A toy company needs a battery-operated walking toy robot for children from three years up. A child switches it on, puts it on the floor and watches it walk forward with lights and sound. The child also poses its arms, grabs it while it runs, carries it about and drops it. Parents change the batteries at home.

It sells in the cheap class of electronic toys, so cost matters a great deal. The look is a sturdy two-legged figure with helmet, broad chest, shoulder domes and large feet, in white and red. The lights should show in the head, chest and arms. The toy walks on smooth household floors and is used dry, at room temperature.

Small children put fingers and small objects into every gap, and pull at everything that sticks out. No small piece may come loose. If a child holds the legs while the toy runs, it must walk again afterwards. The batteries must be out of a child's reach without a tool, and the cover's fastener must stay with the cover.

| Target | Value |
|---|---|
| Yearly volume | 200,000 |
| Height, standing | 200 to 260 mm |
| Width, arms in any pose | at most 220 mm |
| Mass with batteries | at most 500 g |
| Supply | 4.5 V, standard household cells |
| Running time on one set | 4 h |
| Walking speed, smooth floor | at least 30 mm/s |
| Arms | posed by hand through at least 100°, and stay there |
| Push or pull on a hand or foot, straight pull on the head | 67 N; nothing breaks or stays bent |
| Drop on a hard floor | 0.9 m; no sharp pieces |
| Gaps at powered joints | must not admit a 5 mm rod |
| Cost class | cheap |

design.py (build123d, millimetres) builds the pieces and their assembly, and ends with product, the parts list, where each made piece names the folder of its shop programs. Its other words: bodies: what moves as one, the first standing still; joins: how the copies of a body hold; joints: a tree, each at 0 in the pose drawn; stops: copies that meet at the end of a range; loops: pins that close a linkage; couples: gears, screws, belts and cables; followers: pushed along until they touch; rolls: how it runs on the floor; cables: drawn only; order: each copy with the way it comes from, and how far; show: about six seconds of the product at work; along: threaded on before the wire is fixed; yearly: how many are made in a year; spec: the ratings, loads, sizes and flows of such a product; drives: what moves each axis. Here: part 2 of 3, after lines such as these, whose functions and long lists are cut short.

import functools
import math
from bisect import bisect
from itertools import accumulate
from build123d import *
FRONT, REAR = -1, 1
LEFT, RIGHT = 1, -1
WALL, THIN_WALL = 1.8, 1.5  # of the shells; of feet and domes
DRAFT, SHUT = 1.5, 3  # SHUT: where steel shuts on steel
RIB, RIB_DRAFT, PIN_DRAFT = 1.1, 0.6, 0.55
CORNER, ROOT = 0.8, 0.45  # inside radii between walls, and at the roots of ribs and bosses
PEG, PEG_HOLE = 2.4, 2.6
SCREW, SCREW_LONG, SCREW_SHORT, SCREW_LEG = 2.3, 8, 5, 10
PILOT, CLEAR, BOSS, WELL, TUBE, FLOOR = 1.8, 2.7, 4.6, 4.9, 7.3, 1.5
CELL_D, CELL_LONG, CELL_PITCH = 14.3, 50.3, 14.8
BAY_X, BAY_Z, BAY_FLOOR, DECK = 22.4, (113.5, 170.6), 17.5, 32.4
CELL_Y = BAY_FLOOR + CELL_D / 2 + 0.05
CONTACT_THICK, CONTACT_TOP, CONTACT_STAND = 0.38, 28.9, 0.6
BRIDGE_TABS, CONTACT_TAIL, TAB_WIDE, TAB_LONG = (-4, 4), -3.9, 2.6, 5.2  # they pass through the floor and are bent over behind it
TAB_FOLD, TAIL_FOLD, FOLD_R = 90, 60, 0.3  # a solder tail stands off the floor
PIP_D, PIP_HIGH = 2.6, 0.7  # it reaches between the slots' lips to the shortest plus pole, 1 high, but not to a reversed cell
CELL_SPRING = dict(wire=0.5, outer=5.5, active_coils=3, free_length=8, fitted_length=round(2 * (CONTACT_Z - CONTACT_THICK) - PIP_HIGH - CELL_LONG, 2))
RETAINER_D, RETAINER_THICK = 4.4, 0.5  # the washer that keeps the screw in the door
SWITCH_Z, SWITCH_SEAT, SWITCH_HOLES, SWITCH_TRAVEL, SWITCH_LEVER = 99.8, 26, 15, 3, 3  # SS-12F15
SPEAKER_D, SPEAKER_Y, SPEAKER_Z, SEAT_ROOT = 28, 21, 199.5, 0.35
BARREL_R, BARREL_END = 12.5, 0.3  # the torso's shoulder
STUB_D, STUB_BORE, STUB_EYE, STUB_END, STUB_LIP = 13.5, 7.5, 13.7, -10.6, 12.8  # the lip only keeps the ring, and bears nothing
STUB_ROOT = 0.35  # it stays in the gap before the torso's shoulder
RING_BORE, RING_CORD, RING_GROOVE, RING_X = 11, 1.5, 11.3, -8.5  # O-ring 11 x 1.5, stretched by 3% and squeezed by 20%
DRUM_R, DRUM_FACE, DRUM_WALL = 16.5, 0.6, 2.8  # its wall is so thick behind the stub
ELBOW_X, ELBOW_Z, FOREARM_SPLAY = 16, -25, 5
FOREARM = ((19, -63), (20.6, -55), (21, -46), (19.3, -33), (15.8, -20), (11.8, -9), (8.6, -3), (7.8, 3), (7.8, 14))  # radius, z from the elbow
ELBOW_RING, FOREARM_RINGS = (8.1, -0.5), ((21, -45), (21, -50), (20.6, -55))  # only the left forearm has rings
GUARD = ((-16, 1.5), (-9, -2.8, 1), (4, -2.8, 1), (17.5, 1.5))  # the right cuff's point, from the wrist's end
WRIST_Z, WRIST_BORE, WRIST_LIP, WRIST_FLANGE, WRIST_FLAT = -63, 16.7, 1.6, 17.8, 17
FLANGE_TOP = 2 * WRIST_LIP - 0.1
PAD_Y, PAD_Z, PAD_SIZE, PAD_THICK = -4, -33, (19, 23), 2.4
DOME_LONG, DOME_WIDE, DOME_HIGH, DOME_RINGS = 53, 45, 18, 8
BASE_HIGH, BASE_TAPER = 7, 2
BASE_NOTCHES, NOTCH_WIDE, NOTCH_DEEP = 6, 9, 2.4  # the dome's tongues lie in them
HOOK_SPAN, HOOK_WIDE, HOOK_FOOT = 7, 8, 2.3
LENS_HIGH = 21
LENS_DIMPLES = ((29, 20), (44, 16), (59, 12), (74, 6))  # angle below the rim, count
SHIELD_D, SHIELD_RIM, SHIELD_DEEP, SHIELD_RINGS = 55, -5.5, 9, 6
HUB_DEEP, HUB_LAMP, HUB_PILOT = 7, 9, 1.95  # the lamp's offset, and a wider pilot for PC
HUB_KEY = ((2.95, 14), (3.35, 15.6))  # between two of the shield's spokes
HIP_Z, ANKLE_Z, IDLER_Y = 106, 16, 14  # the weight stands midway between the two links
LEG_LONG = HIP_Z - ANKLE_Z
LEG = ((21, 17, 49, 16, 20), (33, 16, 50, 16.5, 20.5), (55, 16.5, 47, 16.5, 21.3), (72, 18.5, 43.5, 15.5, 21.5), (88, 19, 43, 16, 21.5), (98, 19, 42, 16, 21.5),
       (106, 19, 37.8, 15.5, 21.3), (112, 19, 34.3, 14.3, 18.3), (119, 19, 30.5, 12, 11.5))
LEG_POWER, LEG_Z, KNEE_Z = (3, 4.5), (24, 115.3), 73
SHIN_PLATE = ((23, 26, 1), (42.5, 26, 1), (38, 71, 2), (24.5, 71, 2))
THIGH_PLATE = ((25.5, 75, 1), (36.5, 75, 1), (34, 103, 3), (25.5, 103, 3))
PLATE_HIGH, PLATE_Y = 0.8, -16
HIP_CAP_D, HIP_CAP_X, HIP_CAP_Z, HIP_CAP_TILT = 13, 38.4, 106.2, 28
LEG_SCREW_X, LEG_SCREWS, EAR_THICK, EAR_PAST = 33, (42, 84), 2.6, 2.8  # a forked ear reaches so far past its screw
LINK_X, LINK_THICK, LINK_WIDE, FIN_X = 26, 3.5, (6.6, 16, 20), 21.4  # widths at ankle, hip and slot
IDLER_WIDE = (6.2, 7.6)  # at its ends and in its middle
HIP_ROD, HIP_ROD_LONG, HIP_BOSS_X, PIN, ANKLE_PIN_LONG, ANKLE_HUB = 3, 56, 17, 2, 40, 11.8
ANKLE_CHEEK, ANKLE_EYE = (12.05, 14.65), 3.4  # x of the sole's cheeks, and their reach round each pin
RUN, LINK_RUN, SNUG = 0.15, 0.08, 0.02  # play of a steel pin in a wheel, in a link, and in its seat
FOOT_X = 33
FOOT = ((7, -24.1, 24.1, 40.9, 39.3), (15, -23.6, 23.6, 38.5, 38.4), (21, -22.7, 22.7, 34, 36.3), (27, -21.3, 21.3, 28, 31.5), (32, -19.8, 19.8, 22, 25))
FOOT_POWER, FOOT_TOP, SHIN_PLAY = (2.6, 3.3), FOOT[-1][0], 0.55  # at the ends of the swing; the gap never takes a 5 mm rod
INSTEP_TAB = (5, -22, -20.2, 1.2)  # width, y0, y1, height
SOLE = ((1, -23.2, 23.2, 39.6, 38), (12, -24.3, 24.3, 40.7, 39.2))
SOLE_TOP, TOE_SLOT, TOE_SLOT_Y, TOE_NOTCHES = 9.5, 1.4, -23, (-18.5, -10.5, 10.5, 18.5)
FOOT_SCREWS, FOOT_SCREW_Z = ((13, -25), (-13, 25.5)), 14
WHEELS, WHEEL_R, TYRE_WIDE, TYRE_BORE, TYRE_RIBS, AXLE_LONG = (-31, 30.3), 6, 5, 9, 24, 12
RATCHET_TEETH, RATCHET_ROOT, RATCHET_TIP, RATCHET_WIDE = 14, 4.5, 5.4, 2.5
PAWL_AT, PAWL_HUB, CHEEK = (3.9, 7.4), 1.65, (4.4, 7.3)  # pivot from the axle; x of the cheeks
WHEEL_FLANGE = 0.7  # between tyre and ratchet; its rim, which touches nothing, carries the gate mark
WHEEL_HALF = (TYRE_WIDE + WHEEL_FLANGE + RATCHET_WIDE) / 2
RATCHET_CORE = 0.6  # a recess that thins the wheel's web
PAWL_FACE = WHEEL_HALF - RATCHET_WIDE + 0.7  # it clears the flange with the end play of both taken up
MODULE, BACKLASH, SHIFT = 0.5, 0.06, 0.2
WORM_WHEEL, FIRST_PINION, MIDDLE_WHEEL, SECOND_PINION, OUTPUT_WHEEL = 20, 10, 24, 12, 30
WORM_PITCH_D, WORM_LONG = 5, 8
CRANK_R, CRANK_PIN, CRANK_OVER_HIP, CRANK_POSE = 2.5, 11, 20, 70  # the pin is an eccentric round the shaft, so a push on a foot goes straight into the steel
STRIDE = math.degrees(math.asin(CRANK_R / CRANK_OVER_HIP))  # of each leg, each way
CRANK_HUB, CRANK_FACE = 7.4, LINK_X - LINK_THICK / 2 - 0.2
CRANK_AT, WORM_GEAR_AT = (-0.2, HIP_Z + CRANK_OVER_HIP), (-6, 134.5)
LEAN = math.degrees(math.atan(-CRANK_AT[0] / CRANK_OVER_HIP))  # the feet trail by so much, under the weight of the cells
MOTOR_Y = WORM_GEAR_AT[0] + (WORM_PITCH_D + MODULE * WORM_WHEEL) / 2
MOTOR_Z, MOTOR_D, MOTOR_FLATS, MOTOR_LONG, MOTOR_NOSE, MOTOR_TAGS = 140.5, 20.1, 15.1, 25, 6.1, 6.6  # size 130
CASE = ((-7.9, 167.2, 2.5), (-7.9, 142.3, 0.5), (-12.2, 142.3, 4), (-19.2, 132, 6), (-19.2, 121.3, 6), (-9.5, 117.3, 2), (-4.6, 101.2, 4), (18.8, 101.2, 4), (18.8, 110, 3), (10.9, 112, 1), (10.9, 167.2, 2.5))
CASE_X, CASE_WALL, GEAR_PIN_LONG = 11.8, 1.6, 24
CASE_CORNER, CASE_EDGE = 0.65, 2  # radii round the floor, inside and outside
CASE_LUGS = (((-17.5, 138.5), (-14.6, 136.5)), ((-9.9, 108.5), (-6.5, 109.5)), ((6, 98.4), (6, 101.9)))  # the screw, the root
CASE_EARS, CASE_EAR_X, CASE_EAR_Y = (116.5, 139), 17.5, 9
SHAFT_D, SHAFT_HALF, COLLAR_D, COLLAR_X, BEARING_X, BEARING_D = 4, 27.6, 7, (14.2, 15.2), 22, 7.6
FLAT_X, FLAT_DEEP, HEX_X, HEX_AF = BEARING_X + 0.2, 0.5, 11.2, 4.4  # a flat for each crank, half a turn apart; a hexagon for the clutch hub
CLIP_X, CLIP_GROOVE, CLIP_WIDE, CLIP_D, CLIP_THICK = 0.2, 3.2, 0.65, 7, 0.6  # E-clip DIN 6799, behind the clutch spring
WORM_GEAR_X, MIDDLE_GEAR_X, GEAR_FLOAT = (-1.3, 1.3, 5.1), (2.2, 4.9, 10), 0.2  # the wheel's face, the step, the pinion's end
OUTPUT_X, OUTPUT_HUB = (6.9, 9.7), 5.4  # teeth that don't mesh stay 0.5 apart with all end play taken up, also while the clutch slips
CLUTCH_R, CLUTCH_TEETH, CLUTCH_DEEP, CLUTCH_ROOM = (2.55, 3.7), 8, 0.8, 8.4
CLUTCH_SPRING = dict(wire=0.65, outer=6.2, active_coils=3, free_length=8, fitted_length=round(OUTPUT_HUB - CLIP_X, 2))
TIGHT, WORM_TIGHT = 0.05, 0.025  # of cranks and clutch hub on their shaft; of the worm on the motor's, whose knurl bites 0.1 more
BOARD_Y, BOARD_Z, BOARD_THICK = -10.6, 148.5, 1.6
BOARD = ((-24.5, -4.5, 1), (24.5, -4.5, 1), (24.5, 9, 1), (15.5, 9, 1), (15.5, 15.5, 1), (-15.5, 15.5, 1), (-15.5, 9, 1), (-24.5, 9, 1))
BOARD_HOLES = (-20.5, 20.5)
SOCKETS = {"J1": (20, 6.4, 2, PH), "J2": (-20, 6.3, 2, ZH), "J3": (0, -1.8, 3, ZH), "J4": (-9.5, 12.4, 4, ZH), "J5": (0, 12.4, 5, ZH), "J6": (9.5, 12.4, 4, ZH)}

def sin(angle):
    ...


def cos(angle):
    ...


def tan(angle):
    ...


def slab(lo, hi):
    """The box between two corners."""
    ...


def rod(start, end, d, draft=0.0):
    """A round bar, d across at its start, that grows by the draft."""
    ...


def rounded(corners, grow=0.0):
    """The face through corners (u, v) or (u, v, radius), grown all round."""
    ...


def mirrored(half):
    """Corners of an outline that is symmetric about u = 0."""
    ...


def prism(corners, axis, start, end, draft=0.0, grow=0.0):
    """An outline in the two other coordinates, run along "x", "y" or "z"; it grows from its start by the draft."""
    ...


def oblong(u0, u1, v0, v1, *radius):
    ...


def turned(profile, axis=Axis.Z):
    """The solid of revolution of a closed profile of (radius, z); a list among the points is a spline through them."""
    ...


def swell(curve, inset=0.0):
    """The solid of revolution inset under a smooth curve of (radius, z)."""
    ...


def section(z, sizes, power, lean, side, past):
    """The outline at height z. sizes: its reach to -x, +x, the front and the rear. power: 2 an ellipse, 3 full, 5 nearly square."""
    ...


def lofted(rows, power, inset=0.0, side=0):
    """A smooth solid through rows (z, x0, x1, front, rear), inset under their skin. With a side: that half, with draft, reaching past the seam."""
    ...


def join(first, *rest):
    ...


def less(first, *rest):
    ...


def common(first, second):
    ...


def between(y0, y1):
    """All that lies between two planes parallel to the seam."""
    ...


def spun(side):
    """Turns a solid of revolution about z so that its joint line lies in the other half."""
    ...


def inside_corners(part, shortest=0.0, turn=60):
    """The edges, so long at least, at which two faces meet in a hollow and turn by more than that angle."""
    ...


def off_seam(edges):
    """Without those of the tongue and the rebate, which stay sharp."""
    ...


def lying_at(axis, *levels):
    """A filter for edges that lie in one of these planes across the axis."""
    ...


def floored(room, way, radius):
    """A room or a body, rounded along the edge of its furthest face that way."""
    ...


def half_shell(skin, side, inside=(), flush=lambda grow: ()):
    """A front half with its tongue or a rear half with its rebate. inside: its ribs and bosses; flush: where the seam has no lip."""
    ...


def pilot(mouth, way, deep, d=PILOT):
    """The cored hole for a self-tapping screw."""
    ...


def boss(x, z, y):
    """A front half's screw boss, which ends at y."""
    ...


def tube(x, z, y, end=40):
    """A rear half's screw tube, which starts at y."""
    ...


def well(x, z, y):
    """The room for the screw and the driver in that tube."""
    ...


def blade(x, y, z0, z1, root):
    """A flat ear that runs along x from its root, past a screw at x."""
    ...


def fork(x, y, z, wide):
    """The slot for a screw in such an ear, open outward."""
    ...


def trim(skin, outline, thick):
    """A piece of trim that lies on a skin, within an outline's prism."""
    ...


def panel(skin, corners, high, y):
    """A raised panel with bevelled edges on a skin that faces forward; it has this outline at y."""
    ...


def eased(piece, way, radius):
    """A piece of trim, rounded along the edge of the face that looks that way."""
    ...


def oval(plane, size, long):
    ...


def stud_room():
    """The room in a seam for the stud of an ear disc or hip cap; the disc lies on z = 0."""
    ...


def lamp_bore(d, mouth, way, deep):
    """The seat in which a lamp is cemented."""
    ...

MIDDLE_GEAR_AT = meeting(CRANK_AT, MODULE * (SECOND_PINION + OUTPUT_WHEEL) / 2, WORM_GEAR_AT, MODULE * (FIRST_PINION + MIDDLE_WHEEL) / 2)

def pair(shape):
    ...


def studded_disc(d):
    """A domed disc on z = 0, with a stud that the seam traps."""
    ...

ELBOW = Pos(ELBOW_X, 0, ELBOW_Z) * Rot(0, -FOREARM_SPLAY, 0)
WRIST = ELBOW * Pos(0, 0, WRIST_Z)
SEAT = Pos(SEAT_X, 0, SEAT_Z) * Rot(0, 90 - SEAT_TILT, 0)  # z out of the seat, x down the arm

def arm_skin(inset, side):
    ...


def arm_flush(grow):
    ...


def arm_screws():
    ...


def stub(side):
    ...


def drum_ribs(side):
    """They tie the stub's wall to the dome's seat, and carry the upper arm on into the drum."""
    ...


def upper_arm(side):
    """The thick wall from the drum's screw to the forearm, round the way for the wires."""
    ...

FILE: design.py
def arm_openings(side):
    """The bore for the wires, the window for the dome's hooks, the wrist with its groove, and the hole for the pad's peg."""
    bore = Rot(0, 90, 0) * spun(side) * turned([(0, STUB_END - 1.5), (STUB_BORE / 2, STUB_END - 0.2), (STUB_BORE / 2, 4), (0, 4)])
    window = SEAT * prism(oblong(-HOOK_SPAN, HOOK_SPAN, -WALL - 1, 2), "y", side * (HOOK_WIDE / 2 + 0.15), -side * 3, SHUT, -0.08)
    mouth = WRIST * spun(side) * rod((0, 0, -5), (0, 0, 8), 2 * WRIST_BORE)
    groove = turned([(0, WRIST_LIP - 0.25), (15, WRIST_LIP - 0.25), (WRIST_FLANGE + 0.45, WRIST_LIP + 0.07), (WRIST_FLANGE + 0.45, FLANGE_TOP + 0.03), (15, FLANGE_TOP + 0.35), (0, FLANGE_TOP + 0.35)])
    return [bore, window, mouth, common(WRIST * spun(side) * groove, between(-WRIST_FLAT, WRIST_FLAT)), ELBOW * pad_peg(PEG_HOLE, 2)]


def pad_peg(d, out):
    z = PAD_Z
    r = next(r0 + (r1 - r0) * (z - z0) / (z1 - z0) for (r0, z0), (r1, z1) in zip(FOREARM, FOREARM[1:]) if z0 <= z <= z1)
    return rod((r - WALL - 1, 0, z), (r + out, 0, z), d)


def arm_ring(side, r, z):
    return common(ELBOW * spun(side) * turned([(r - 0.45, z - 1.5), (r + 0.3, z), (r - 0.45, z + 1.5)]), between(0, side * 30))


@functools.cache
def arm_half(side):
    cuff = WRIST * spun(side) * turned([(0, -5), (25, -5), (25, 5.6), (15, 4.6), (0, 4.6)])
    inside = [boss(*s) if side == FRONT else tube(*s) for s in arm_screws()]
    with BuildPart() as p:
        add(half_shell(arm_skin, side, [cuff, *inside, *drum_ribs(side), *upper_arm(side)], arm_flush))
        fillet(off_seam(inside_corners(p.part, 8)).filter_by(lambda edge: not ELBOW_Z < (edge @ 0.5).Z < -DRUM_R), ROOT)  # in the drum and in the forearm
        add(stub(side))
        fillet(inside_corners(p.part, STUB_D).filter_by(lambda edge: BARREL_END < (edge @ 0.5).X < DRUM_FACE + 1), STUB_ROOT)
        if side == REAR:
            add([tube(*s, 3) for s in arm_screws()])
            add([well(*s) for s in arm_screws()], mode=Mode.SUBTRACT)
        add(arm_ring(side, *ELBOW_RING))
        add(arm_openings(side), mode=Mode.SUBTRACT)
    return p.part


def ringed_arm(side):
    with BuildPart() as p:
        add(arm_half(side))
        add([arm_ring(side, r, z) for r, z in FOREARM_RINGS])
    return p.part


def make_left_arm_front():
    return ringed_arm(FRONT)


def make_left_arm_rear():
    return ringed_arm(REAR)


def mirror_of(part):
    with BuildPart() as p:
        add(part)
        mirror(about=Plane.YZ, mode=Mode.REPLACE)
    return p.part


def make_right_arm_front():
    r = FOREARM[0][0]
    skirt = spun(FRONT) * turned([(WRIST_BORE, -4), (r - 0.7, -4), (r - 0.1, 0.8), (WRIST_BORE, 0.8)])
    with BuildPart() as p:
        add(arm_half(FRONT))
        add(WRIST * common(skirt, prism(GUARD, "y", -1, -25, -DRAFT)))
    return mirror_of(p.part)


def make_right_arm_rear():
    return mirror_of(arm_half(REAR))


def pad_skin(inset):
    return Rot(0, 0, 180) * swell(FOREARM, inset)


@functools.cache
def make_left_forearm_pad():
    """About the elbow, z up the forearm."""
    with BuildPart() as p:
        add(eased(trim(pad_skin, oval(Plane((5, PAD_Y, PAD_Z), (0, 1, 0), (1, 0, 0)), PAD_SIZE, 30), PAD_THICK), (1, 0, 0), 1.3))
        add(pad_peg(PEG, 1))
    return p.part


def make_right_forearm_pad():
    return mirror_of(make_left_forearm_pad())


def oval_cone(z0, z1, inset0, inset1):
    """Between two ovals that lie inset within the dome's rim."""
    rims = [Wire([Edge.make_ellipse(DOME_LONG / 2 - i, DOME_WIDE / 2 - i, Plane.XY.offset(z))]) for z, i in ((z0, inset0), (z1, inset1))]
    return Solid.make_loft(rims, ruled=True)


def hook_windows():
    return pair(prism(oblong(HOOK_SPAN - 0.15, HOOK_SPAN + HOOK_FOOT + 0.2, -HOOK_WIDE / 2 - 0.2, HOOK_WIDE / 2 + 0.2), "z", -WALL - 0.2, 3, 1))


def base_notches(play=0.0):
    """Notches in the base's rim, about the dome's rim, z = 0."""
    half = NOTCH_WIDE / 2 - play
    notch = prism(mirrored([(half + 1.7, 0.6), (half, play - NOTCH_DEEP)]), "y", 12, 30)
    return [Rot(0, 0, 360 * k / BASE_NOTCHES) * notch for k in range(BASE_NOTCHES)]


def dome_lamp_bore():
    return lamp_bore(5, (0, 0, 0), (0, 0, 1), 6)


def make_dome_base():
    """It lies on z = 0, long way along x."""
    low = -WALL - 0.2
    with BuildPart() as p:
        add(oval_cone(0, BASE_HIGH, BASE_TAPER, 0))
        add(oval_cone(1.6, BASE_HIGH + 1.4, BASE_TAPER + 1.3, 1.4), mode=Mode.SUBTRACT)
        with BuildSketch(Plane.XY.offset(1)):
            Circle(3.9)
        extrude(amount=3.5, taper=1)  # the lamp's socket
        add(pair(prism(oblong(HOOK_SPAN - 1.8, HOOK_SPAN + HOOK_FOOT, -HOOK_WIDE / 2, HOOK_WIDE / 2), "z", 0.5, low - 1.5, -1)))
        add(hook_windows(), mode=Mode.SUBTRACT)
        add([dome_lamp_bore(), *(Pos(0, 0, BASE_HIGH) * notch for notch in base_notches())], mode=Mode.SUBTRACT)
    return p.part


def beads(points, rise):
    """Arcs from point to point, each raised in its middle."""
    for a, b in zip(points, points[1:]):
        SagittaArc(a, b, rise)


def make_dome():
    """Its rim lies on z = 0; rings scatter the lamp's light."""
    r, start, wall = DOME_LONG / 2, 10, THIN_WALL
    spots = [start + (90 - start) * k / (DOME_RINGS + 0.5) for k in range(DOME_RINGS + 1)]

    def on(angle, inset):
        return (r - inset) * cos(angle) / cos(start), (DOME_HIGH - inset) * (sin(angle) - sin(start)) / (1 - sin(start))

    with BuildPart() as round_dome:
        with BuildSketch(Plane.XZ):
            with BuildLine():
                beads([on(a, 0) for a in spots], -0.4)
                Polyline(on(spots[-1], 0), (0, on(spots[-1], 0)[1]), (0, on(spots[-1], wall)[1]), on(spots[-1], wall))
                Spline(*(on(a, wall + 0.2 * cos(a)) for a in spots[:-1]), on(spots[-1], wall))
                Line(on(start, wall + 0.2 * cos(start)), on(start, 0))
            make_face()
        revolve(axis=Axis.Z)
        for k in range(1, DOME_RINGS - 1):  # breaks in the rings
            (r0, z0), (r1, z1) = on(spots[k], -0.75), on(spots[k + 1], -0.75)
            cut, count = rod((r0, 0, z0), (r1, 0, z1), 1.2), DOME_RINGS - k
            add([Rot(0, 0, 360 * (n + k / 2) / count + 9) * cut for n in range(count)], mode=Mode.SUBTRACT)
        scale(by=(1, DOME_WIDE / DOME_LONG, 1))
    with BuildPart() as p:
        add(round_dome.part)
        skirt = less(oval_cone(-NOTCH_DEEP, 0, 0.4, 0.1), oval_cone(-NOTCH_DEEP - 1, 1, 1.32, 1.4))
        add([common(skirt, notch) for notch in base_notches(0.1)])
    return p.part


def wrist_flange():
    """Trapped in the wrist's groove, and keyed by its flats."""
    ring = turned([(WRIST_BORE - 1.5, WRIST_LIP + 0.1), (WRIST_FLANGE, WRIST_LIP + 0.1), (WRIST_FLANGE, FLANGE_TOP), (WRIST_BORE - 1.5, FLANGE_TOP)])
    return common(ring, between(-WRIST_FLAT + 0.1, WRIST_FLAT - 0.1))


LENS_SOCKET, HUB_SOCKET = -LENS_HIGH + 10, -HUB_DEEP + 4.5  # z at which the lamps' flanges bear


def make_hand_lens():
    """It hangs under the wrist's end, z = 0."""
    r, top = WRIST_BORE - 0.2, FLANGE_TOP
    centre = r - LENS_HIGH
    with BuildPart() as p:
        with BuildSketch(Plane.XZ):
            with BuildLine():
                for radius, lean in ((r - 0.15, 0.15), (r - 0.15 - WALL, 0.15)):
                    Line((radius + lean, top), (radius, centre))
                    RadiusArc((radius, centre), (0, centre - radius), radius)
                Line((r, top), (r - WALL, top))
                Line((0, centre - r + 0.15), (0, centre - r + 0.15 + WALL))
            make_face()
        revolve(axis=Axis.Z)
        add(wrist_flange())
        add(rod((0, 0, LENS_SOCKET), (0, 0, -LENS_HIGH + 1.2), 7.4, 1))
        add(lamp_bore(5, (0, 0, LENS_SOCKET), (0, 0, -1), 8), mode=Mode.SUBTRACT)
        for down, count in LENS_DIMPLES:
            with Locations((0, 0, centre - (r + 2.6) * sin(down))), PolarLocations((r + 2.6) * cos(down), count, 7):
                Sphere(3.1, mode=Mode.SUBTRACT)
    return p.part


def hub_bores():
    return [pilot((0, 0, -HUB_DEEP), (0, 0, 1), 9, HUB_PILOT), lamp_bore(5, (HUB_LAMP, 0, HUB_SOCKET), (0, 0, -1), 5.5)]


def make_shield_hub():
    r, top = WRIST_BORE - 0.2, FLANGE_TOP
    with BuildPart() as p:
        add(turned([(0, -HUB_DEEP), (r - 0.25, -HUB_DEEP), (r, top), (r - 1.6, top), (r - 1.85, 1.6 - HUB_DEEP), (0, 1.6 - HUB_DEEP)]))
        add(wrist_flange())
        add(rod((0, 0, 1), (0, 0, 1 - HUB_DEEP), BOSS, RIB_DRAFT))
        add(rod((HUB_LAMP, 0, HUB_SOCKET), (HUB_LAMP, 0, 1 - HUB_DEEP), 7.4, 1))
        fillet(inside_corners(p.part).filter_by(lying_at(Axis.Z, 1.6 - HUB_DEEP)), CORNER)
        add([Rot(0, 0, turn) * prism(mirrored(HUB_KEY), "z", 0.5 - HUB_DEEP, -HUB_DEEP - 1.5, -1) for turn in (0, 180)])  # they keep the shield from undoing its screw
        add(hub_bores(), mode=Mode.SUBTRACT)
    return p.part


def on_dish(r, up=0.0):
    return r, SHIELD_RIM - 1.2 - (SHIELD_DEEP - 1.2) * (1 - (2 * r / SHIELD_D) ** 2) + up


def make_shield():
    """A dish with rings outside and spokes inside, screwed under the hub."""
    r = SHIELD_D / 2
    spots = [r - (r - 4.5) * k / SHIELD_RINGS for k in range(SHIELD_RINGS + 1)]
    with BuildPart() as p:
        with BuildSketch(Plane.XZ):
            with BuildLine():
                beads([on_dish(x) for x in spots], 0.35)
                Polyline(on_dish(spots[-1]), (WELL / 2 + 0.1, on_dish(spots[-1])[1]), (WELL / 2, -HUB_DEEP - FLOOR), (CLEAR / 2, -HUB_DEEP - FLOOR), (CLEAR / 2, -HUB_DEEP), (3.9, -HUB_DEEP), on_dish(4, WALL))
                ThreePointArc(on_dish(4, WALL), on_dish(r / 2, WALL), (r - 1.3, SHIELD_RIM))
                Polyline((r - 1.3, SHIELD_RIM), (r, SHIELD_RIM), on_dish(r))
            make_face()
        revolve(axis=Axis.Z)
        over_wall = prism([on_dish(12, 0.8), on_dish(19, 0.8), on_dish(25, 0.8), (25, 0), (12, 0)], "y", -2, 2)
        spoke = common(prism(oblong(13.5, 24, -RIB / 2, RIB / 2), "z", -HUB_DEEP, -20, 1), over_wall)
        add([Rot(0, 0, 15 + 30 * k) * spoke for k in range(12)])
    return p.part


# ---------------------------------------------------------------- legs (the left one, upright)

def leg_skin(inset, side):
    return lofted(LEG, LEG_POWER, inset, side)


def leg_flush(grow):
    return [slab((0, -5, 97 - grow), (60, 5, 130))]


HIP_CAP = Pos(HIP_CAP_X, 0, HIP_CAP_Z) * Rot(0, 90 - HIP_CAP_TILT, 0)


def leg_ends(side):
    """The top slopes by the stride, to clear the torso."""
    low, top = LEG_Z
    edge = [(0, top), (60, top)] if side == FRONT else [(0, HIP_Z + 1), (26.6, HIP_Z + 1), (27.4, top), (60, top)]
    return [prism([*edge, (60, 140), (0, 140)], "y", -side * 4, side * 25, STRIDE, -4 * tan(STRIDE)), prism(oblong(0, 60, 0, low), "y", -side * 4, side * 25, SHUT, -4 * tan(SHUT))]


def leg_openings(side):
    """The notch for the links' hubs, and the room for the cap's stud."""
    notch = prism(oblong(10, LINK_X - 2, HIP_Z - 5.6, 130), "y", -4.2 if side == FRONT else IDLER_Y + 3.9, -side * 4, SHUT)
    return [notch, HIP_CAP * spun(side) * stud_room()]


def leg_screws(side):
    return [(LEG_SCREW_X, z, side * EAR_THICK / 2) for z in LEG_SCREWS]


@functools.cache
def leg_half(side):
    r = HIP_CAP_D / 2
    seat = HIP_CAP * spun(side) * turned([(0, 0), (1.5, 0), (r, -0.15), (r + 1.2, -3), (0, -3)])
    knee = prism(oblong(0, 60, KNEE_Z - 0.4, KNEE_Z + 0.4), "y", -side * 4, side * 25, RIB_DRAFT)
    with BuildPart() as p:
        add(half_shell(leg_skin, side, [boss(*s) if side == FRONT else tube(*s) for s in leg_screws(side)], leg_flush))
        add(less(common(seat, between(0, side * 20)), leg_skin(WALL / 2, side)))
        if side == FRONT:
            add([panel(lambda inset: leg_skin(inset, FRONT), plate, PLATE_HIGH, PLATE_Y) for plate in (SHIN_PLATE, THIGH_PLATE)])
        else:
            add([well(*s) for s in leg_screws(side)], mode=Mode.SUBTRACT)
        add(less(knee, leg_skin(0.45, side)), mode=Mode.SUBTRACT)
        add(leg_ends(side) + leg_openings(side), mode=Mode.SUBTRACT)
    return p.part


def make_left_leg_front():
    return leg_half(FRONT)


def make_left_leg_rear():
    return leg_half(REAR)


def make_right_leg_front():
    return mirror_of(leg_half(FRONT))


def make_right_leg_rear():
    return mirror_of(leg_half(REAR))


def make_hip_cap():
    return studded_disc(HIP_CAP_D)


def link_hubs(hip):
    """The hubs on the hip rod, blind and so far across, and on the ankle pin; the hip's axis is x."""
    hubs = []
    for z, d, ends in ((0, hip, (HIP_BOSS_X + 0.25, HIP_ROD_LONG / 2 + 1.8)), (-LEG_LONG, 4.9, (FOOT_X - ANKLE_HUB, FOOT_X + ANKLE_HUB))):
        hubs += [rod((x, 0, z), (LINK_X + math.copysign(0.5, x - LINK_X), 0, z), d, RIB_DRAFT) for x in ends]
    return hubs


def link_bores():
    """They are closest under the bar, and widen with the core pins' draft."""
    ankle = [rod((LINK_X, 0, -LEG_LONG), (x, 0, -LEG_LONG), PIN + LINK_RUN, PIN_DRAFT) for x in (15, 50)]
    hip = [rod((LINK_X - 3, 0, 0), (x, 0, 0), HIP_ROD + LINK_RUN, draft) for x, draft in ((HIP_ROD_LONG / 2 + 0.25, 0), (15, PIN_DRAFT))]
    return hip + ankle


def link_fin():
    """It stiffens the link sideways."""
    upper, lower = (z - HIP_Z for z in LEG_SCREWS[::-1])
    edge = LEG_SCREW_X + EAR_PAST + 0.2
    outline = [(FIN_X, 1), (HIP_ROD_LONG / 2 + 1.5, 1), (HIP_ROD_LONG / 2 + 1.5, -2), (edge, -7), (edge, lower - 3.4), (LINK_X + 3, -LEG_LONG - 1), (LINK_X - 2.2, -LEG_LONG - 1), (FIN_X, upper - 3)]
    inner = prism(oblong(-EAR_THICK / 2, EAR_THICK / 2, -LEG_LONG, 0), "x", LINK_X - 1, FIN_X - 1, -RIB_DRAFT, 0.07)
    return [common(half, prism(outline, "y", -3, 3)) for half in (inner, blade(LEG_SCREW_X, 0, -LEG_LONG, 0, LINK_X + 1))]


def make_driven_link():
    ankle, hip, head = (wide / 2 for wide in LINK_WIDE)
    with BuildPart() as p:
        with BuildSketch(Plane.YZ.offset(LINK_X)):
            add(rounded(mirrored([(ankle, -LEG_LONG - ankle, ankle - 0.3), (hip, 0), (head, CRANK_OVER_HIP - CRANK_R - 2), (head, CRANK_OVER_HIP + CRANK_R + head - 0.5, head - 0.3)])))
            with Locations((0, CRANK_OVER_HIP)):
                SlotCenterToCenter(2 * CRANK_R + 0.6, CRANK_PIN + 0.2, rotation=90, mode=Mode.SUBTRACT)
        extrude(amount=LINK_THICK / 2, both=True)
        add(link_hubs(6.6))
        add(link_fin())
        add([fork(LEG_SCREW_X, 0, z - HIP_Z, SCREW + 0.2) for z in LEG_SCREWS], mode=Mode.SUBTRACT)  # the leg's screws clamp the fin
        add(link_bores(), mode=Mode.SUBTRACT)
    return p.part


def make_idler_link():
    """Bellied against buckling."""
    end, middle = (wide / 2 for wide in IDLER_WIDE)
    with BuildPart() as p:
        with BuildSketch(Plane.YZ.offset(LINK_X)):
            add(rounded(mirrored([(end, -LEG_LONG - end, end - 0.2), (middle, -0.7 * LEG_LONG), (middle, -0.3 * LEG_LONG), (end, end + 0.1, end - 0.2)])))
        extrude(amount=LINK_THICK / 2, both=True)
        add(link_hubs(5.7))
        add(link_bores(), mode=Mode.SUBTRACT)
    return p.part


# ---------------------------------------------------------------- feet (about the floor under the ankle)

def foot_skin(inset):
    return lofted(FOOT, FOOT_POWER, inset)


def sole_skin(inset):
    return lofted(SOLE, FOOT_POWER, inset)


def foot_gap():
    """The shin's outline with its plate, drawn out by its swing."""
    _, x0, x1, front, rear = LEG[1]
    sway = {side: side * (FOOT_TOP - ANKLE_Z) * tan(STRIDE - side * LEAN) for side in (FRONT, REAR)}
    rims = []
    for z, grow in ((20, SHIN_PLAY + 0.2), (35, SHIN_PLAY - 0.05)):
        sizes = [size + grow for size in (FOOT_X - x0, x1 - FOOT_X, front, rear)]
        ends = [Pos(0, sway[side]) * section(z, sizes, LEG_POWER, 0, side, 0).edges().filter_by(GeomType.BSPLINE)[0] for side in (FRONT, REAR)]
        rims.append(Wire([*ends, *(Edge.make_line(ends[0] @ k, ends[1] @ k) for k in (0, 1))]))
    opening, half = Solid.make_loft(rims, ruled=True), (SHIN_PLATE[1][0] - SHIN_PLATE[0][0]) / 2 + 1.2
    return join(opening, common(Pos(0, -PLATE_HIGH) * opening, prism(oblong(-half, half, -30, 0), "z", 36, 19, 1)))


def stations():
    """y and z of each wheel's axle and of its pawl's pivot."""
    return [((y, WHEEL_R), (y + PAWL_AT[0], WHEEL_R + PAWL_AT[1])) for y in WHEELS]


def make_foot_upper():
    inside, mid, r = [], sum(CHEEK) / 2 - 0.4, PIN / 2 + 0.05
    for (y, z), (pawl_y, pawl_z) in stations():  # ribs that close the sole's notches, and a stop over each pawl
        inside += pair(prism(oblong(mid - RIB / 2, mid + RIB / 2, y - 1.5, y + 1.35), "z", z + r, 34, RIB_DRAFT))
        inside += pair(prism(oblong(mid - RIB / 2, mid + RIB / 2, y + 0.8, pawl_y + 1.5), "z", pawl_z + r, 34, RIB_DRAFT))
        inside.append(prism(oblong(-mid, mid, y - 1.2, y - 1.2 + RIB), "z", pawl_z + 3.4, 34, RIB_DRAFT))
    for y in (0, IDLER_Y):  # ribs before the ends of the ankle pins
        inside += pair(prism(oblong(ANKLE_PIN_LONG / 2 + 0.25, 26, y - RIB / 2, y + RIB / 2), "z", ANKLE_Z - 3, 34, RIB_DRAFT))
    inside += [less(rod((x, y, FOOT_SCREW_Z), (x, y, 34), BOSS, RIB_DRAFT), pilot((x, y, FOOT_SCREW_Z), (0, 0, 1), 22)) for x, y in FOOT_SCREWS]
    kept = [common(rib, slab((-30, -50, 0), (30, 50, SOLE_TOP))) for rib in inside if rib.bounding_box().min.Z < SOLE_TOP]
    with BuildPart() as p:
        add(foot_skin(0))
        add(less(foot_skin(THIN_WALL), slab((-30, -50, FOOT_TOP - THIN_WALL), (30, 50, 40)), *inside), mode=Mode.SUBTRACT)
        add([slab((-30, -50, 0), (30, 50, SOLE_TOP)), foot_gap()], mode=Mode.SUBTRACT)
        wide, y0, y1, high = INSTEP_TAB
        add(prism(oblong(-wide / 2, wide / 2, y0, y1, 0.3), "z", FOOT_TOP - 0.6, FOOT_TOP + high, -8))
        add(kept)
    return p.part


def toe_slot():
    """The slot under the toe cap, with its notches."""
    notches = [prism([(x - 2.6, SOLE_TOP), (x, SOLE_TOP - TOE_SLOT - 3, 0.5), (x + 2.6, SOLE_TOP)], "y", -44, TOE_SLOT_Y - 1) for x in TOE_NOTCHES]
    return join(prism(oblong(-28, 28, -45, TOE_SLOT_Y), "z", SOLE_TOP - TOE_SLOT, 12, SHUT), *notches)


def sole_wells():
    return [join(rod((x, y, FOOT_SCREW_Z - FLOOR), (x, y, -2), WELL, RIB_DRAFT), rod((x, y, 0), (x, y, 20), CLEAR)) for x, y in FOOT_SCREWS]


def ankle_eyes(start):
    """Closed holes through the cheeks, for the ankle pins."""
    return [along_x((y, ANKLE_Z), start, ANKLE_PIN_LONG / 2, PIN + SNUG) for y in (0, IDLER_Y)]


def make_sole():
    low, r = SOLE[0][0], PIN / 2 + 0.05
    floor = low + THIN_WALL

    def notches(x, places):
        with BuildPart() as cut:
            with BuildSketch(Plane.YZ):
                with Locations(*((y, z + 5) for y, z in places)):
                    SlotCenterToCenter(10, 2 * r, rotation=90)
            extrude(amount=x, both=True)
        return cut.part

    with BuildPart() as p:
        add(common(sole_skin(0), slab((-30, -50, 0), (30, 50, SOLE_TOP))))
        add(floored(common(sole_skin(THIN_WALL), slab((-30, -50, floor), (30, 50, 20))), (0, 0, -1), THIN_WALL / 2), mode=Mode.SUBTRACT)
        add(toe_slot(), mode=Mode.SUBTRACT)
        add(pair(prism(oblong(*ANKLE_CHEEK, -ANKLE_EYE, IDLER_Y + ANKLE_EYE), "z", ANKLE_Z + ANKLE_EYE, floor - 0.5, RIB_DRAFT)))
        x = sum(ANKLE_CHEEK) / 2
        brace = prism(oblong(x, 26, (IDLER_Y - RIB) / 2, (IDLER_Y + RIB) / 2), "z", SOLE_TOP - 0.3, floor - 0.5, RIB_DRAFT)
        keel = prism(oblong(x - RIB / 2, x + RIB / 2, FOOT_SCREWS[0][1], FOOT_SCREWS[1][1]), "z", SOLE_TOP - 0.4, floor - 0.5, RIB_DRAFT)  # from the cheek to toe and heel
        add([common(rib, sole_skin(THIN_WALL / 2)) for rib in pair(brace)] + pair(keel))
        add([rod((x, y, FOOT_SCREW_Z), (x, y, floor - 0.5), TUBE, RIB_DRAFT) for x, y in FOOT_SCREWS])
        fillet(inside_corners(p.part).filter_by(lambda edge: min((edge @ 0).Z, (edge @ 1).Z) < floor + 0.01), ROOT)
        for (y, z), (pawl_y, pawl_z) in stations():
            end = pawl_y + 2.2 if y < 0 else SOLE[0][4] - 0.6  # the rear cheeks run into the heel's wall
            cheek = prism(oblong(CHEEK[0] + 0.05, CHEEK[1] - 0.05, y - 2.7, end), "z", pawl_z + r - 0.05, floor - 0.5, RIB_DRAFT)
            steps = (y - 10, pawl_y - 2.3, z + r - 0.05), (pawl_y + 2.3, y + 15, SOLE_TOP - 0.3)
            add(pair(less(cheek, *(prism(oblong(0, 20, y0, y1), "z", top, 20, RIB_DRAFT) for y0, y1, top in steps))))
            add(notches(AXLE_LONG / 2 + 0.15, [(y, z), (pawl_y, pawl_z)]), mode=Mode.SUBTRACT)
            add(slab((-CHEEK[0] + 0.1, y - 5.4, 0), (CHEEK[0] - 0.1, y + 5.4, floor + 0.3)), mode=Mode.SUBTRACT)
        fillet(inside_corners(p.part, 6).filter_by(lying_at(Axis.Z, floor)).filter_by(lambda edge: abs((edge @ 0.5).X) > CHEEK[1]), ROOT)
        add(ankle_eyes(-ANKLE_PIN_LONG / 2), mode=Mode.SUBTRACT)
        add(sole_wells(), mode=Mode.SUBTRACT)
    return p.part


def make_wheel():
    """About z; it rolls forward when it turns counter-clockwise, and a tooth's face stands at 90 degrees."""
    step, face = 360 / RATCHET_TEETH, WHEEL_HALF - RATCHET_WIDE
    teeth = [(r * cos(90 + k * step + a), r * sin(90 + k * step + a)) for k in range(RATCHET_TEETH) for r, a in ((RATCHET_ROOT, 0), (RATCHET_TIP, 0), (RATCHET_TIP, 4))]
    with BuildPart() as p:
        with BuildSketch(Plane.XY.offset(face)):
            Polygon(*teeth, align=None)
        extrude(amount=RATCHET_WIDE)
        with BuildSketch(Plane.XY.offset(face)):
            Circle(RATCHET_TIP + 0.05)
        extrude(amount=-WHEEL_FLANGE)
        with BuildSketch(Plane.XY.offset(face - WHEEL_FLANGE)):
            Circle(1.03 * TYRE_BORE / 2)  # stretches the tyre
        extrude(amount=-TYRE_WIDE)
        chamfer(p.edges().group_by(Axis.Z)[0], 0.3)
        add(turned([(2.15, -WHEEL_HALF - 1), (3.45, -WHEEL_HALF - 1), (3.3, face), (2.25, face)]), mode=Mode.SUBTRACT)
        add(turned([(1.8, WHEEL_HALF), (3.8, WHEEL_HALF), (3.6, WHEEL_HALF - RATCHET_CORE), (2, WHEEL_HALF - RATCHET_CORE)]), mode=Mode.SUBTRACT)
        Cylinder((PIN + RUN) / 2, 20, mode=Mode.SUBTRACT)
    return p.part


def make_tyre():
    with BuildPart() as p:
        with BuildSketch():
            Circle(WHEEL_R)
            Circle(TYRE_BORE / 2, mode=Mode.SUBTRACT)
            with PolarLocations(WHEEL_R + 0.15, TYRE_RIBS, 180 / TYRE_RIBS):
                Circle(0.45, mode=Mode.SUBTRACT)
        extrude(amount=TYRE_WIDE - 0.1)
    return p.part


def make_pawl():
    """About its pivot, z; its tip lies against a tooth's face, and the weight of its head drops it there."""
    tip = (0.1 - PAWL_AT[0], RATCHET_ROOT + 0.1 - PAWL_AT[1])
    with BuildPart() as p:
        with BuildSketch(Plane.XY.offset(PAWL_FACE)):
            Polygon(tip, (tip[0] + 0.45, tip[1] + 0.1), (tip[0] + 2.4, tip[1] + 0.9), (0, -1.2), (0, 1.4), (tip[0] - 1.7, 1.4), (tip[0] - 2.7, -0.9), (tip[0], -1.2), align=None)
        extrude(amount=WHEEL_HALF - PAWL_FACE)
        add(turned([(0, -WHEEL_HALF), (PAWL_HUB - 0.1, -WHEEL_HALF), (PAWL_HUB, PAWL_FACE), (PAWL_HUB, WHEEL_HALF), (0, WHEEL_HALF)]))
        Cylinder(PIN / 2 - 0.05, AXLE_LONG)
    return p.part


# ---------------------------------------------------------------- gearbox (gears lie along z, which is the robot's x)

def gear_outline(teeth, shift=0.0):
    """Involute teeth at 20 degrees; the first points along x."""
    pitch = MODULE * teeth / 2
    base, root, tip = pitch * cos(20), pitch + MODULE * (shift - 1.25), pitch + MODULE * (shift + 0.95)

    def flank(r, hand, turn):
        angle = math.acos(min(base / r, 1))
        half = (MODULE * (math.pi / 2 + 2 * shift * tan(20)) - BACKLASH) / (2 * pitch) + tan(20) - math.radians(20) - math.tan(angle) + angle
        return Vector(r * math.cos(turn + hand * half), r * math.sin(turn + hand * half))

    low, edges = max(base, root + 0.02), []
    for k in range(teeth):
        turn, after = 2 * math.pi * k / teeth, 2 * math.pi * (k + 1) / teeth
        up, down = ([flank(r, hand, turn) for r in (root, low, (low + tip) / 2, tip)] for hand in (-1, 1))
        for side in (up, down):
            edges += [Edge.make_line(*side[:2]), Edge.make_three_point_arc(*side[1:])] if base > root + 0.05 else [Edge.make_three_point_arc(side[0], *side[2:])]
        edges += [Edge.make_line(up[3], down[3]), Edge.make_line(down[0], flank(root, -1, after))]
    return Face(Wire(edges))


def compound_gear(wheel, pinion, faces):
    with BuildPart() as p:
        with BuildSketch(Plane.XY.offset(faces[0])):
            add(wheel)
        extrude(amount=faces[1] - faces[0])
        with BuildSketch(Plane.XY.offset(faces[1])):
            add(gear_outline(pinion, SHIFT))
        extrude(amount=faces[2] - faces[1])
        Cylinder(PIN / 2 + 0.05, 30, mode=Mode.SUBTRACT)
    return p.part


def make_worm_gear():
    return compound_gear(gear_outline(WORM_WHEEL), FIRST_PINION, WORM_GEAR_X)


def make_middle_gear():
    return compound_gear(gear_outline(MIDDLE_WHEEL, -SHIFT), SECOND_PINION, MIDDLE_GEAR_X)


def clutch_teeth(z, way):
    """Ramps that stand on the face z; those of the gear and of the hub are alike."""
    inner, outer = CLUTCH_R
    with BuildPart() as p:
        for k in range(CLUTCH_TEETH):
            turn = Rot(0, 0, 360 * k / CLUTCH_TEETH)
            ends = [turn * Wire.make_polygon([(r, -r * tan(18.5), z), (r, -r * tan(3.2), z + way * (CLUTCH_DEEP - 0.03)), (r, r * tan(3.2), z + way * (CLUTCH_DEEP - 0.03)), (r, r * tan(18.5), z)]) for r in (inner, outer * cos(19))]
            add(Solid.make_loft(ends, ruled=True))
    return p.part


def clutch_recess():
    return rod((0, 0, OUTPUT_X[1] - CLUTCH_DEEP), (0, 0, OUTPUT_X[1] + 1), 2 * CLUTCH_R[1] + 0.6, SHUT)

def make_output_gear():
    with BuildPart() as p:
        with BuildSketch(Plane.XY.offset(OUTPUT_X[0])):
            add(gear_outline(OUTPUT_WHEEL, -SHIFT))
        extrude(amount=OUTPUT_X[1] - OUTPUT_X[0])
        with BuildSketch(Plane.XY.offset(OUTPUT_X[0])):
            Circle(CLUTCH_SPRING["outer"] / 2 + 0.2)
        extrude(amount=OUTPUT_HUB - OUTPUT_X[0])
        add(clutch_recess(), mode=Mode.SUBTRACT)
        add(clutch_teeth(OUTPUT_X[1] - CLUTCH_DEEP, 1))
        Cylinder(SHAFT_D / 2 + 0.06, 30, mode=Mode.SUBTRACT)
    return p.part


def make_clutch_hub():
    """It slides clear over the shank, and is pressed on the hexagon up to the collar."""
    with BuildPart() as p:
        add(rod((0, 0, OUTPUT_X[1]), (0, 0, COLLAR_X[0]), 2 * CLUTCH_R[1], -PIN_DRAFT))
        add(clutch_teeth(OUTPUT_X[1], -1))
        with BuildSketch():
            RegularPolygon((HEX_AF - TIGHT) / 2, 6, major_radius=False)
        extrude(amount=COLLAR_X[1], mode=Mode.SUBTRACT)
        add(rod((0, 0, COLLAR_X[0] - 0.6), (0, 0, COLLAR_X[0]), HEX_AF, 45), mode=Mode.SUBTRACT)
    return p.part


def beyond_flat(play=0.0):
    """What the flat takes off the shaft's left end."""
    return slab((-SHAFT_D, -SHAFT_D, FLAT_X), (FLAT_DEEP - SHAFT_D / 2 - play, SHAFT_D, SHAFT_HALF + 2))


def make_crank_shaft():
    """Nothing on it stands above the shank where a bearing or the gear slides on."""
    with BuildPart() as p:
        Cylinder(SHAFT_D / 2, 2 * SHAFT_HALF)
        chamfer(p.edges().filter_by(GeomType.CIRCLE), 0.3)
        with Locations((0, 0, sum(COLLAR_X) / 2)):
            Cylinder(COLLAR_D / 2, COLLAR_X[1] - COLLAR_X[0])
        with BuildSketch(Plane.XY.offset(HEX_X)):
            RegularPolygon(HEX_AF / 2, 6, major_radius=False)
        extrude(amount=COLLAR_X[0] - HEX_X)
        with BuildSketch(Plane.XY.offset(CLIP_X)):
            Circle(SHAFT_D)
            Circle(CLIP_GROOVE / 2, mode=Mode.SUBTRACT)
        extrude(amount=CLIP_WIDE, dir=(0, 0, -1), mode=Mode.SUBTRACT)
        add([beyond_flat(), Rot(0, 180, 0) * beyond_flat()], mode=Mode.SUBTRACT)
    return p.part


def make_crank():
    """Its throw lies along x. The flat in its bore clocks it, and stops on the shaft's step."""
    end = LINK_X + LINK_THICK / 2
    with BuildPart() as p:
        with BuildSketch(Plane.XY.offset(CRANK_FACE)), Locations((CRANK_R, 0)):
            Circle(CRANK_PIN / 2)
        extrude(amount=end - CRANK_FACE)
        chamfer(p.edges().group_by(Axis.Z)[-1], 0.3)
        with BuildSketch(Plane.XY.offset(CRANK_FACE)), Locations((CRANK_R / 3, 0)):
            Circle(CRANK_HUB / 2)
        extrude(amount=FLAT_X - CRANK_FACE)
        bore = (SHAFT_D - TIGHT) / 2
        add(less(turned([(0, FLAT_X), (bore + 0.3, FLAT_X), (bore, FLAT_X + 0.4), (bore, end), (0, end)]), beyond_flat(-TIGHT / 2)), mode=Mode.SUBTRACT)
        with Locations((CRANK_R, 0, end)), PolarLocations(3, 3, -70, 140, endpoint=True):
            Hole(1, 2.3)  # they core the thick side out
    return p.part


WORM_LEAD = math.pi * MODULE


def make_worm():
    """Right-handed, one start; a groove's middle crosses x at z = 0."""
    pitch = WORM_PITCH_D / 2
    root, tip = pitch - 1.25 * MODULE, pitch + 0.95 * MODULE

    def half(r):
        return (WORM_LEAD / 2 + BACKLASH) / 2 + (r - pitch) * tan(20)

    gap = Wire.make_polygon([(r, 0, hand * half(r)) for r, hand in ((root, -1), (tip + 0.1, -1), (tip + 0.1, 1), (root, 1))])
    turn = Solid.sweep(Face(gap), Wire([Edge.make_helix(WORM_LEAD, WORM_LEAD, pitch)]), is_frenet=True)
    with BuildPart() as p:
        add(Rot(0, 0, 37) * rod((0, 0, -WORM_LONG / 2), (0, 0, WORM_LONG / 2), 2 * tip))
        for k in range(-4, 3):
            add(Pos(0, 0, k * WORM_LEAD) * turn, mode=Mode.SUBTRACT)
        bore = (PIN - WORM_TIGHT) / 2
        add(turned([(0, -5), (bore, -5), (bore, WORM_LONG / 2 - 0.4), (bore + 0.3, WORM_LONG / 2), (0, WORM_LONG / 2)]), mode=Mode.SUBTRACT)
    return p.part


def case_body(hand, inset=0.0):
    """A half of the case, or its room."""
    past = 1 if inset else 0
    return prism(CASE, "x", -hand * past, hand * (CASE_X - inset), -1, past * tan(1) - inset)


def along_x(at, x0, x1, d, draft=0.0):
    return rod((x0, *at), (x1, *at), d, draft)


def motor_openings(hand):
    """Seats for the motor's two bearings, and the slot for its tag."""
    top = MOTOR_Z + MOTOR_LONG
    seat = Pos(0, MOTOR_Y, 0) * Rot(0, 0, 90 + 90 * hand) * rod((0, 0, MOTOR_Z - 3), (0, 0, top + 4), MOTOR_NOSE + 0.1)
    return [seat, prism(oblong(MOTOR_Y - 1.4, MOTOR_Y + 1.4, top - 1, top + 4), "x", hand * (MOTOR_TAGS + 1), -hand, SHUT)]


def case_bores(hand):
    """Seats for the gear pins and hip rods, the crank shaft's bearing, and the room for the clutch hub; all widen inward."""
    bores = [along_x(at, hand * (GEAR_PIN_LONG / 2 + 0.15), -hand * 3, PIN + 0.03, PIN_DRAFT) for at in (WORM_GEAR_AT, MIDDLE_GEAR_AT)]
    bores += [along_x((y, HIP_Z), hand * (HIP_BOSS_X + 0.1), 0, HIP_ROD + SNUG, PIN_DRAFT) for y in (0, IDLER_Y)]
    bores.append(along_x(CRANK_AT, hand * (BEARING_X + 1), 0, SHAFT_D + 0.1, PIN_DRAFT))
    return bores + ([along_x(CRANK_AT, COLLAR_X[1] + 0.5, 5, CLUTCH_ROOM, 1)] if hand == LEFT else [])


def case_half(hand):
    inner = hand * (CASE_X - CASE_WALL + 0.5)
    ends = {LEFT: (WORM_GEAR_X[2] + GEAR_FLOAT, None), RIGHT: (WORM_GEAR_X[0] - GEAR_FLOAT, MIDDLE_GEAR_X[0] - GEAR_FLOAT)}[hand]
    with BuildPart() as p:
        add(floored(case_body(hand), (hand, 0, 0), CASE_EDGE))
        add(floored(case_body(hand, CASE_WALL), (hand, 0, 0), CASE_CORNER), mode=Mode.SUBTRACT)
        shelf = MOTOR_Z - 1.5, MOTOR_Z - 0.1
        add(prism(oblong(-2, CASE[-1][0] - 1, *shelf), "x", 0, inner, PIN_DRAFT))  # under the motor
        for at, end in zip((WORM_GEAR_AT, MIDDLE_GEAR_AT), ends):
            add([along_x(at, end, inner, 4, RIB_DRAFT)] if end else [])
            add(along_x(at, hand * (GEAR_PIN_LONG / 2 + 1.5), inner, 4.6, 1))
        add([along_x((y, HIP_Z), hand * HIP_BOSS_X, inner, 6.6, 1) for y in (0, IDLER_Y)])
        add(along_x(CRANK_AT, hand * BEARING_X, inner, BEARING_D, 1))
        add([along_x(CRANK_AT, COLLAR_X[1] + 0.5 + CASE_WALL, inner, CLUTCH_ROOM + 2 * CASE_WALL, 1)] if hand == LEFT else [])
        fillet(inside_corners(p.part), ROOT)
        add(prism(oblong(-6.8, -1.5, shelf[0] + 0.1, shelf[1] - 0.1), "x", hand * 2.2, inner, PIN_DRAFT))
        y, z = CRANK_AT
        rib = prism(oblong(CASE[3][0] + 1, CASE[-1][0] - 1, z - 0.7, z + 0.7), "x", hand * BEARING_X, inner, RIB_DRAFT)
        gusset = [(inner, CASE[3][0]), (hand * (BEARING_X - 0.5), y - 3), (hand * (BEARING_X - 0.5), y + 3), (hand * (CASE_X - 0.3), CASE[-1][0]), (inner, CASE[-1][0])]
        add(less(common(rib, prism(gusset, "z", z - 2, z + 2)), case_body(hand, CASE_WALL / 2)))  # braces the bearing fore and aft
        add(case_bores(hand), mode=Mode.SUBTRACT)
        for screw, root in CASE_LUGS:
            with BuildSketch(Plane.YZ):
                SlotCenterPoint((Vector(screw) + Vector(root)) / 2, screw, 5)
            lug = extrude(amount=FLOOR if hand == LEFT else -7.2, taper=1, mode=Mode.PRIVATE)
            add(less(lug, case_body(hand, CASE_WALL / 2)))
            add(along_x(screw, -1, 3, CLEAR) if hand == LEFT else pilot((0, *screw), (-1, 0, 0), 8), mode=Mode.SUBTRACT)
        x, y = hand * CASE_EAR_X, CASE_EAR_Y - EAR_THICK / 2
        add([less(blade(x, y, z - 3.4, z + 3.4, hand * (CASE_X - 0.5)), fork(x, y, z, CLEAR)) for z in CASE_EARS])  # screwed into the torso
        fillet(inside_corners(p.part, 6).filter_by(lambda edge: abs((edge @ 1 - edge @ 0).Z) > 6), ROOT)  # the ears' roots
        add(motor_openings(hand), mode=Mode.SUBTRACT)
    return p.part


def make_left_gearbox_half():
    return case_half(LEFT)


def make_right_gearbox_half():
    return case_half(RIGHT)


def coil(spring):
    with BuildPart() as p:
        with BuildSketch():
            Circle(spring["outer"] / 2)
            Circle(spring["outer"] / 2 - spring["wire"], mode=Mode.SUBTRACT)
        extrude(amount=spring["fitted_length"])
    return p.part


def make_clutch_spring():
    return coil(CLUTCH_SPRING)


def make_cell_spring():
    return coil(CELL_SPRING)


# ---------------------------------------------------------------- contacts and board

CONTACT_HIGH = CONTACT_TOP - BAY_FLOOR  # contacts stand on y = 0, about the middle of their cells
BRIDGE_HALF, END_HALF = CELL_PITCH - 0.65, CELL_PITCH / 2 - 0.65
TAIL_HOLE, TAIL_HOLE_Y = 1.2, 1.4 - TAB_LONG
FOLD_AXIS = Axis((0, FOLD_R - WALL - 0.02, -FOLD_R), (1, 0, 0))
PIP_Y = CELL_Y - BAY_FLOOR


def pip(x, z):
    """The face of an embossed pip, which stands under the level z."""
    return rod((x, PIP_Y, z - PIP_HIGH), (x, PIP_Y, z), PIP_D, 45)


def contact_corners(half, tabs):
    corners = [(half, 0, 0.4), (half, CONTACT_HIGH, 0.6), (-half, CONTACT_HIGH, 0.6), (-half, 0, 0.4)]
    for a, b in ((x - TAB_WIDE / 2, x + TAB_WIDE / 2) for x in tabs):
        corners += [(a, 0, 0.2), (a, -TAB_LONG, 0.8), (b, -TAB_LONG, 0.8), (b, 0, 0.2)]
    return corners


def flat_contact(half, tabs, pips, holes=()):
    """As it leaves the die."""
    with BuildPart() as p:
        with BuildSketch():
            add(rounded(contact_corners(half, tabs)))
            for x in holes:
                with Locations((x, TAIL_HOLE_Y)):
                    Circle(TAIL_HOLE / 2, mode=Mode.SUBTRACT)
        extrude(amount=CONTACT_THICK, dir=(0, 0, 1))
        add([pip(x, 0) for x in pips])
        add([pip(x, CONTACT_THICK) for x in pips], mode=Mode.SUBTRACT)
    return p.part


def flat_bridge():
    return flat_contact(BRIDGE_HALF, BRIDGE_TABS, (-CELL_PITCH / 2, CELL_PITCH / 2))


def flat_end_contact():
    return flat_contact(END_HALF, [CONTACT_TAIL], [0], [CONTACT_TAIL])


def fold_length(angle):
    return math.radians(angle) * (FOLD_R + CONTACT_THICK / 2)


def fold(angle):
    """Where a tab's end goes when it is bent over."""
    return Pos(FOLD_AXIS.position) * Rot(angle, 0, 0) * Pos(-FOLD_AXIS.position) * Pos(0, fold_length(angle))


def bent_over(flat, angle):
    y = FOLD_AXIS.position.Y
    with BuildPart() as p:
        add(common(flat, between(y, 50)))
        revolve(p.faces().group_by(Axis.Y)[0], FOLD_AXIS, angle)
        add([fold(angle) * end for end in common(flat, between(-50, y - fold_length(angle))).solids()])
    return p.part


def make_contact_bridge():
    return bent_over(flat_bridge(), TAB_FOLD)


def make_end_contact():
    return bent_over(flat_end_contact(), TAIL_FOLD)


def poles(count, series):
    return [(k - (count - 1) / 2) * series["pitch"] for k in range(count)]


def make_board():
    with BuildPart() as p:
        with BuildSketch():
            add(rounded(BOARD))
            with Locations(*((x, 0) for x in BOARD_HOLES)):
                Circle(CLEAR / 2, mode=Mode.SUBTRACT)
            for x, y, count, series in SOCKETS.values():
                with Locations(*((x + pole, y) for pole in poles(count, series))):
                    Circle(series["hole"] / 2, mode=Mode.SUBTRACT)
        extrude(amount=BOARD_THICK, dir=(0, 0, 1))
    return p.part


# ---------------------------------------------------------------- bought parts

BELOW, ABOVE = (Align.CENTER, Align.CENTER, Align.MAX), (Align.CENTER, Align.CENTER, Align.MIN)


def make_motor():
    with BuildPart() as p:
        for top, long, less_wide in ((0, MOTOR_LONG - 5, 0), (5 - MOTOR_LONG, 5, 1)):  # the can, the end cap
            with BuildSketch(Plane.XY.offset(top)):
                Circle((MOTOR_D - less_wide) / 2)
                Rectangle(MOTOR_D + 1, MOTOR_FLATS - less_wide, mode=Mode.INTERSECT)
            extrude(amount=-long)
        fillet(p.faces().sort_by(Axis.Z)[-1].edges(), 0.9)
        Cylinder(MOTOR_NOSE / 2, 1.6, align=ABOVE)
        Cylinder(PIN / 2 + 0.02, 5.2, mode=Mode.SUBTRACT)
        with Locations((0, 0, -MOTOR_LONG)):
            Cylinder(MOTOR_NOSE / 2, 1.5, align=BELOW)
            with Locations((-MOTOR_TAGS, 0), (MOTOR_TAGS, 0)):
                Box(0.4, 2, 3, align=BELOW)
    return p.part


def make_motor_shaft():
    with BuildPart() as p:
        with Locations((0, 0, -2.5)):
            Cylinder(PIN / 2, 11.5, align=ABOVE)
        chamfer(p.edges().group_by(Axis.Z)[-1], 0.2)
    return p.part


def make_capacitor():
    """A ceramic disc, with its leads bent to the motor's tags, which lie on x."""
    with BuildPart() as p:
        with Locations((0, 5.8, 0.4)):
            Cylinder(2.3, 2)
        fillet(p.edges().filter_by(GeomType.CIRCLE), 0.7)
        add(pair(prism([(1, 5.2), (MOTOR_TAGS - 0.6, 1.2), (MOTOR_TAGS - 0.6, -0.6), (MOTOR_TAGS - 0.2, -0.6), (MOTOR_TAGS - 0.2, 1.4), (1.2, 5.55)], "z", -0.2, 0.2)))
    return p.part


def screw(long):
    with BuildPart() as p:
        add(turned([(0, -long), (0.25, -long), (SCREW / 2, 1.84 - long), (SCREW / 2, 0), (2.2, 0), (2.2, 1.1), (1.45, 1.9), (0, 1.9)]))
        with Locations((0, 0, 1.9)):
            Box(2.4, 0.55, 1.1, align=BELOW, mode=Mode.SUBTRACT)
            Box(0.55, 2.4, 1.1, align=BELOW, mode=Mode.SUBTRACT)
    return p.part


def make_retainer():
    with BuildPart() as p:
        with BuildSketch():
            Circle(RETAINER_D / 2)
            Circle(SCREW / 2 - 0.02, mode=Mode.SUBTRACT)
        extrude(amount=RETAINER_THICK)
    return p.part


def make_clip():
    with BuildPart() as p:
        with BuildSketch():
            Circle(CLIP_D / 2)
            Circle(CLIP_GROOVE / 2, mode=Mode.SUBTRACT)
            Rectangle(CLIP_D, 0.85 * CLIP_GROOVE, align=(Align.MIN, Align.CENTER), mode=Mode.SUBTRACT)
        extrude(amount=CLIP_THICK)
    return p.part


def dowel(d, long):
    with BuildPart() as p:
        Cylinder(d / 2, long, align=ABOVE)
        chamfer(p.edges().filter_by(GeomType.CIRCLE), d / 10)
    return p.part


def lamp(d, high):
    with BuildPart() as p:
        Cylinder(d / 2 + 0.4, 1, align=ABOVE)
        Cylinder(d / 2, high - d / 2, align=ABOVE)
        with Locations((0, 0, high - d / 2)):
            Sphere(d / 2)
        Box(3, 0.5, 4, align=BELOW)
    return p.part


def make_cell():
    with BuildPart() as p:
        Cylinder(CELL_D / 2, CELL_LONG - 1.2, align=ABOVE)
        chamfer(p.edges().filter_by(GeomType.CIRCLE), 0.4)
        Cylinder(2.55, CELL_LONG, align=ABOVE)
    return p.part


def make_friction_ring():
    with BuildPart() as p:
        Torus((RING_BORE + RING_CORD) / 2, RING_CORD / 2)
    return p.part


def make_speaker():
    """Its rim lies on z = 0, and it sounds toward +z."""
    r = SPEAKER_D / 2
    with BuildPart() as p:
        add(turned([(0, -5), (6.75, -5), (6.75, -3.1), (11.4, -3.1), (r - 2.3, -1.1), (r, -1.1), (r, 0), (r - 2, 0), (r - 2, -0.4), (4.9, -1.75), (0, -0.6)]))
        with Locations((0, -8.9, -3.1)):
            Box(5.1, 3.6, 0.8, align=BELOW)  # solder pads
    return p.part


def make_switch_body():
    """Its mounting strip lies under z = 0."""
    with BuildPart() as p:
        with BuildSketch():
            RectangleRounded(SWITCH_HOLES + 4.6, 5.6, 1.5)
            with Locations((-SWITCH_HOLES / 2, 0), (SWITCH_HOLES / 2, 0)):
                Circle(1.25, mode=Mode.SUBTRACT)
        extrude(amount=-0.5)
        Box(10.4, 5.6, 5.2, align=BELOW)
        Box(SWITCH_LEVER + SWITCH_TRAVEL, SWITCH_LEVER + 0.1, 2, align=BELOW, mode=Mode.SUBTRACT)
        with Locations((0, 0, -5.2)), GridLocations(3, 0, 3, 1):
            Box(0.5, 1.5, 2.8, align=BELOW)
    return p.part


def make_switch_lever():
    with BuildPart() as p:
        with Locations((-SWITCH_TRAVEL / 2, 0, -1.95)):
            Box(SWITCH_LEVER, SWITCH_LEVER, 9.95, align=ABOVE)
    return p.part


def socket(name):
    count, series = SOCKETS[name][2:]
    wide, deep = 2 * (poles(count, series)[-1] + series["ends"]), series["deep"]
    with BuildPart() as p:
        with Locations((0, -series["aside"])):
            Box(wide, deep, series["high"], align=ABOVE)
            with Locations((0, 0, 1.2)):
                Box(wide - 1, deep - 1, series["high"], align=ABOVE, mode=Mode.SUBTRACT)
                with Locations((0, deep / 2 - 0.25)):
                    Box(1.2, 1, series["high"], align=ABOVE, mode=Mode.SUBTRACT)  # the keyway
        with Locations(*((x, 0) for x in poles(count, series))):
            Cylinder(0.25, series["pin"], align=BELOW)
    return p.part
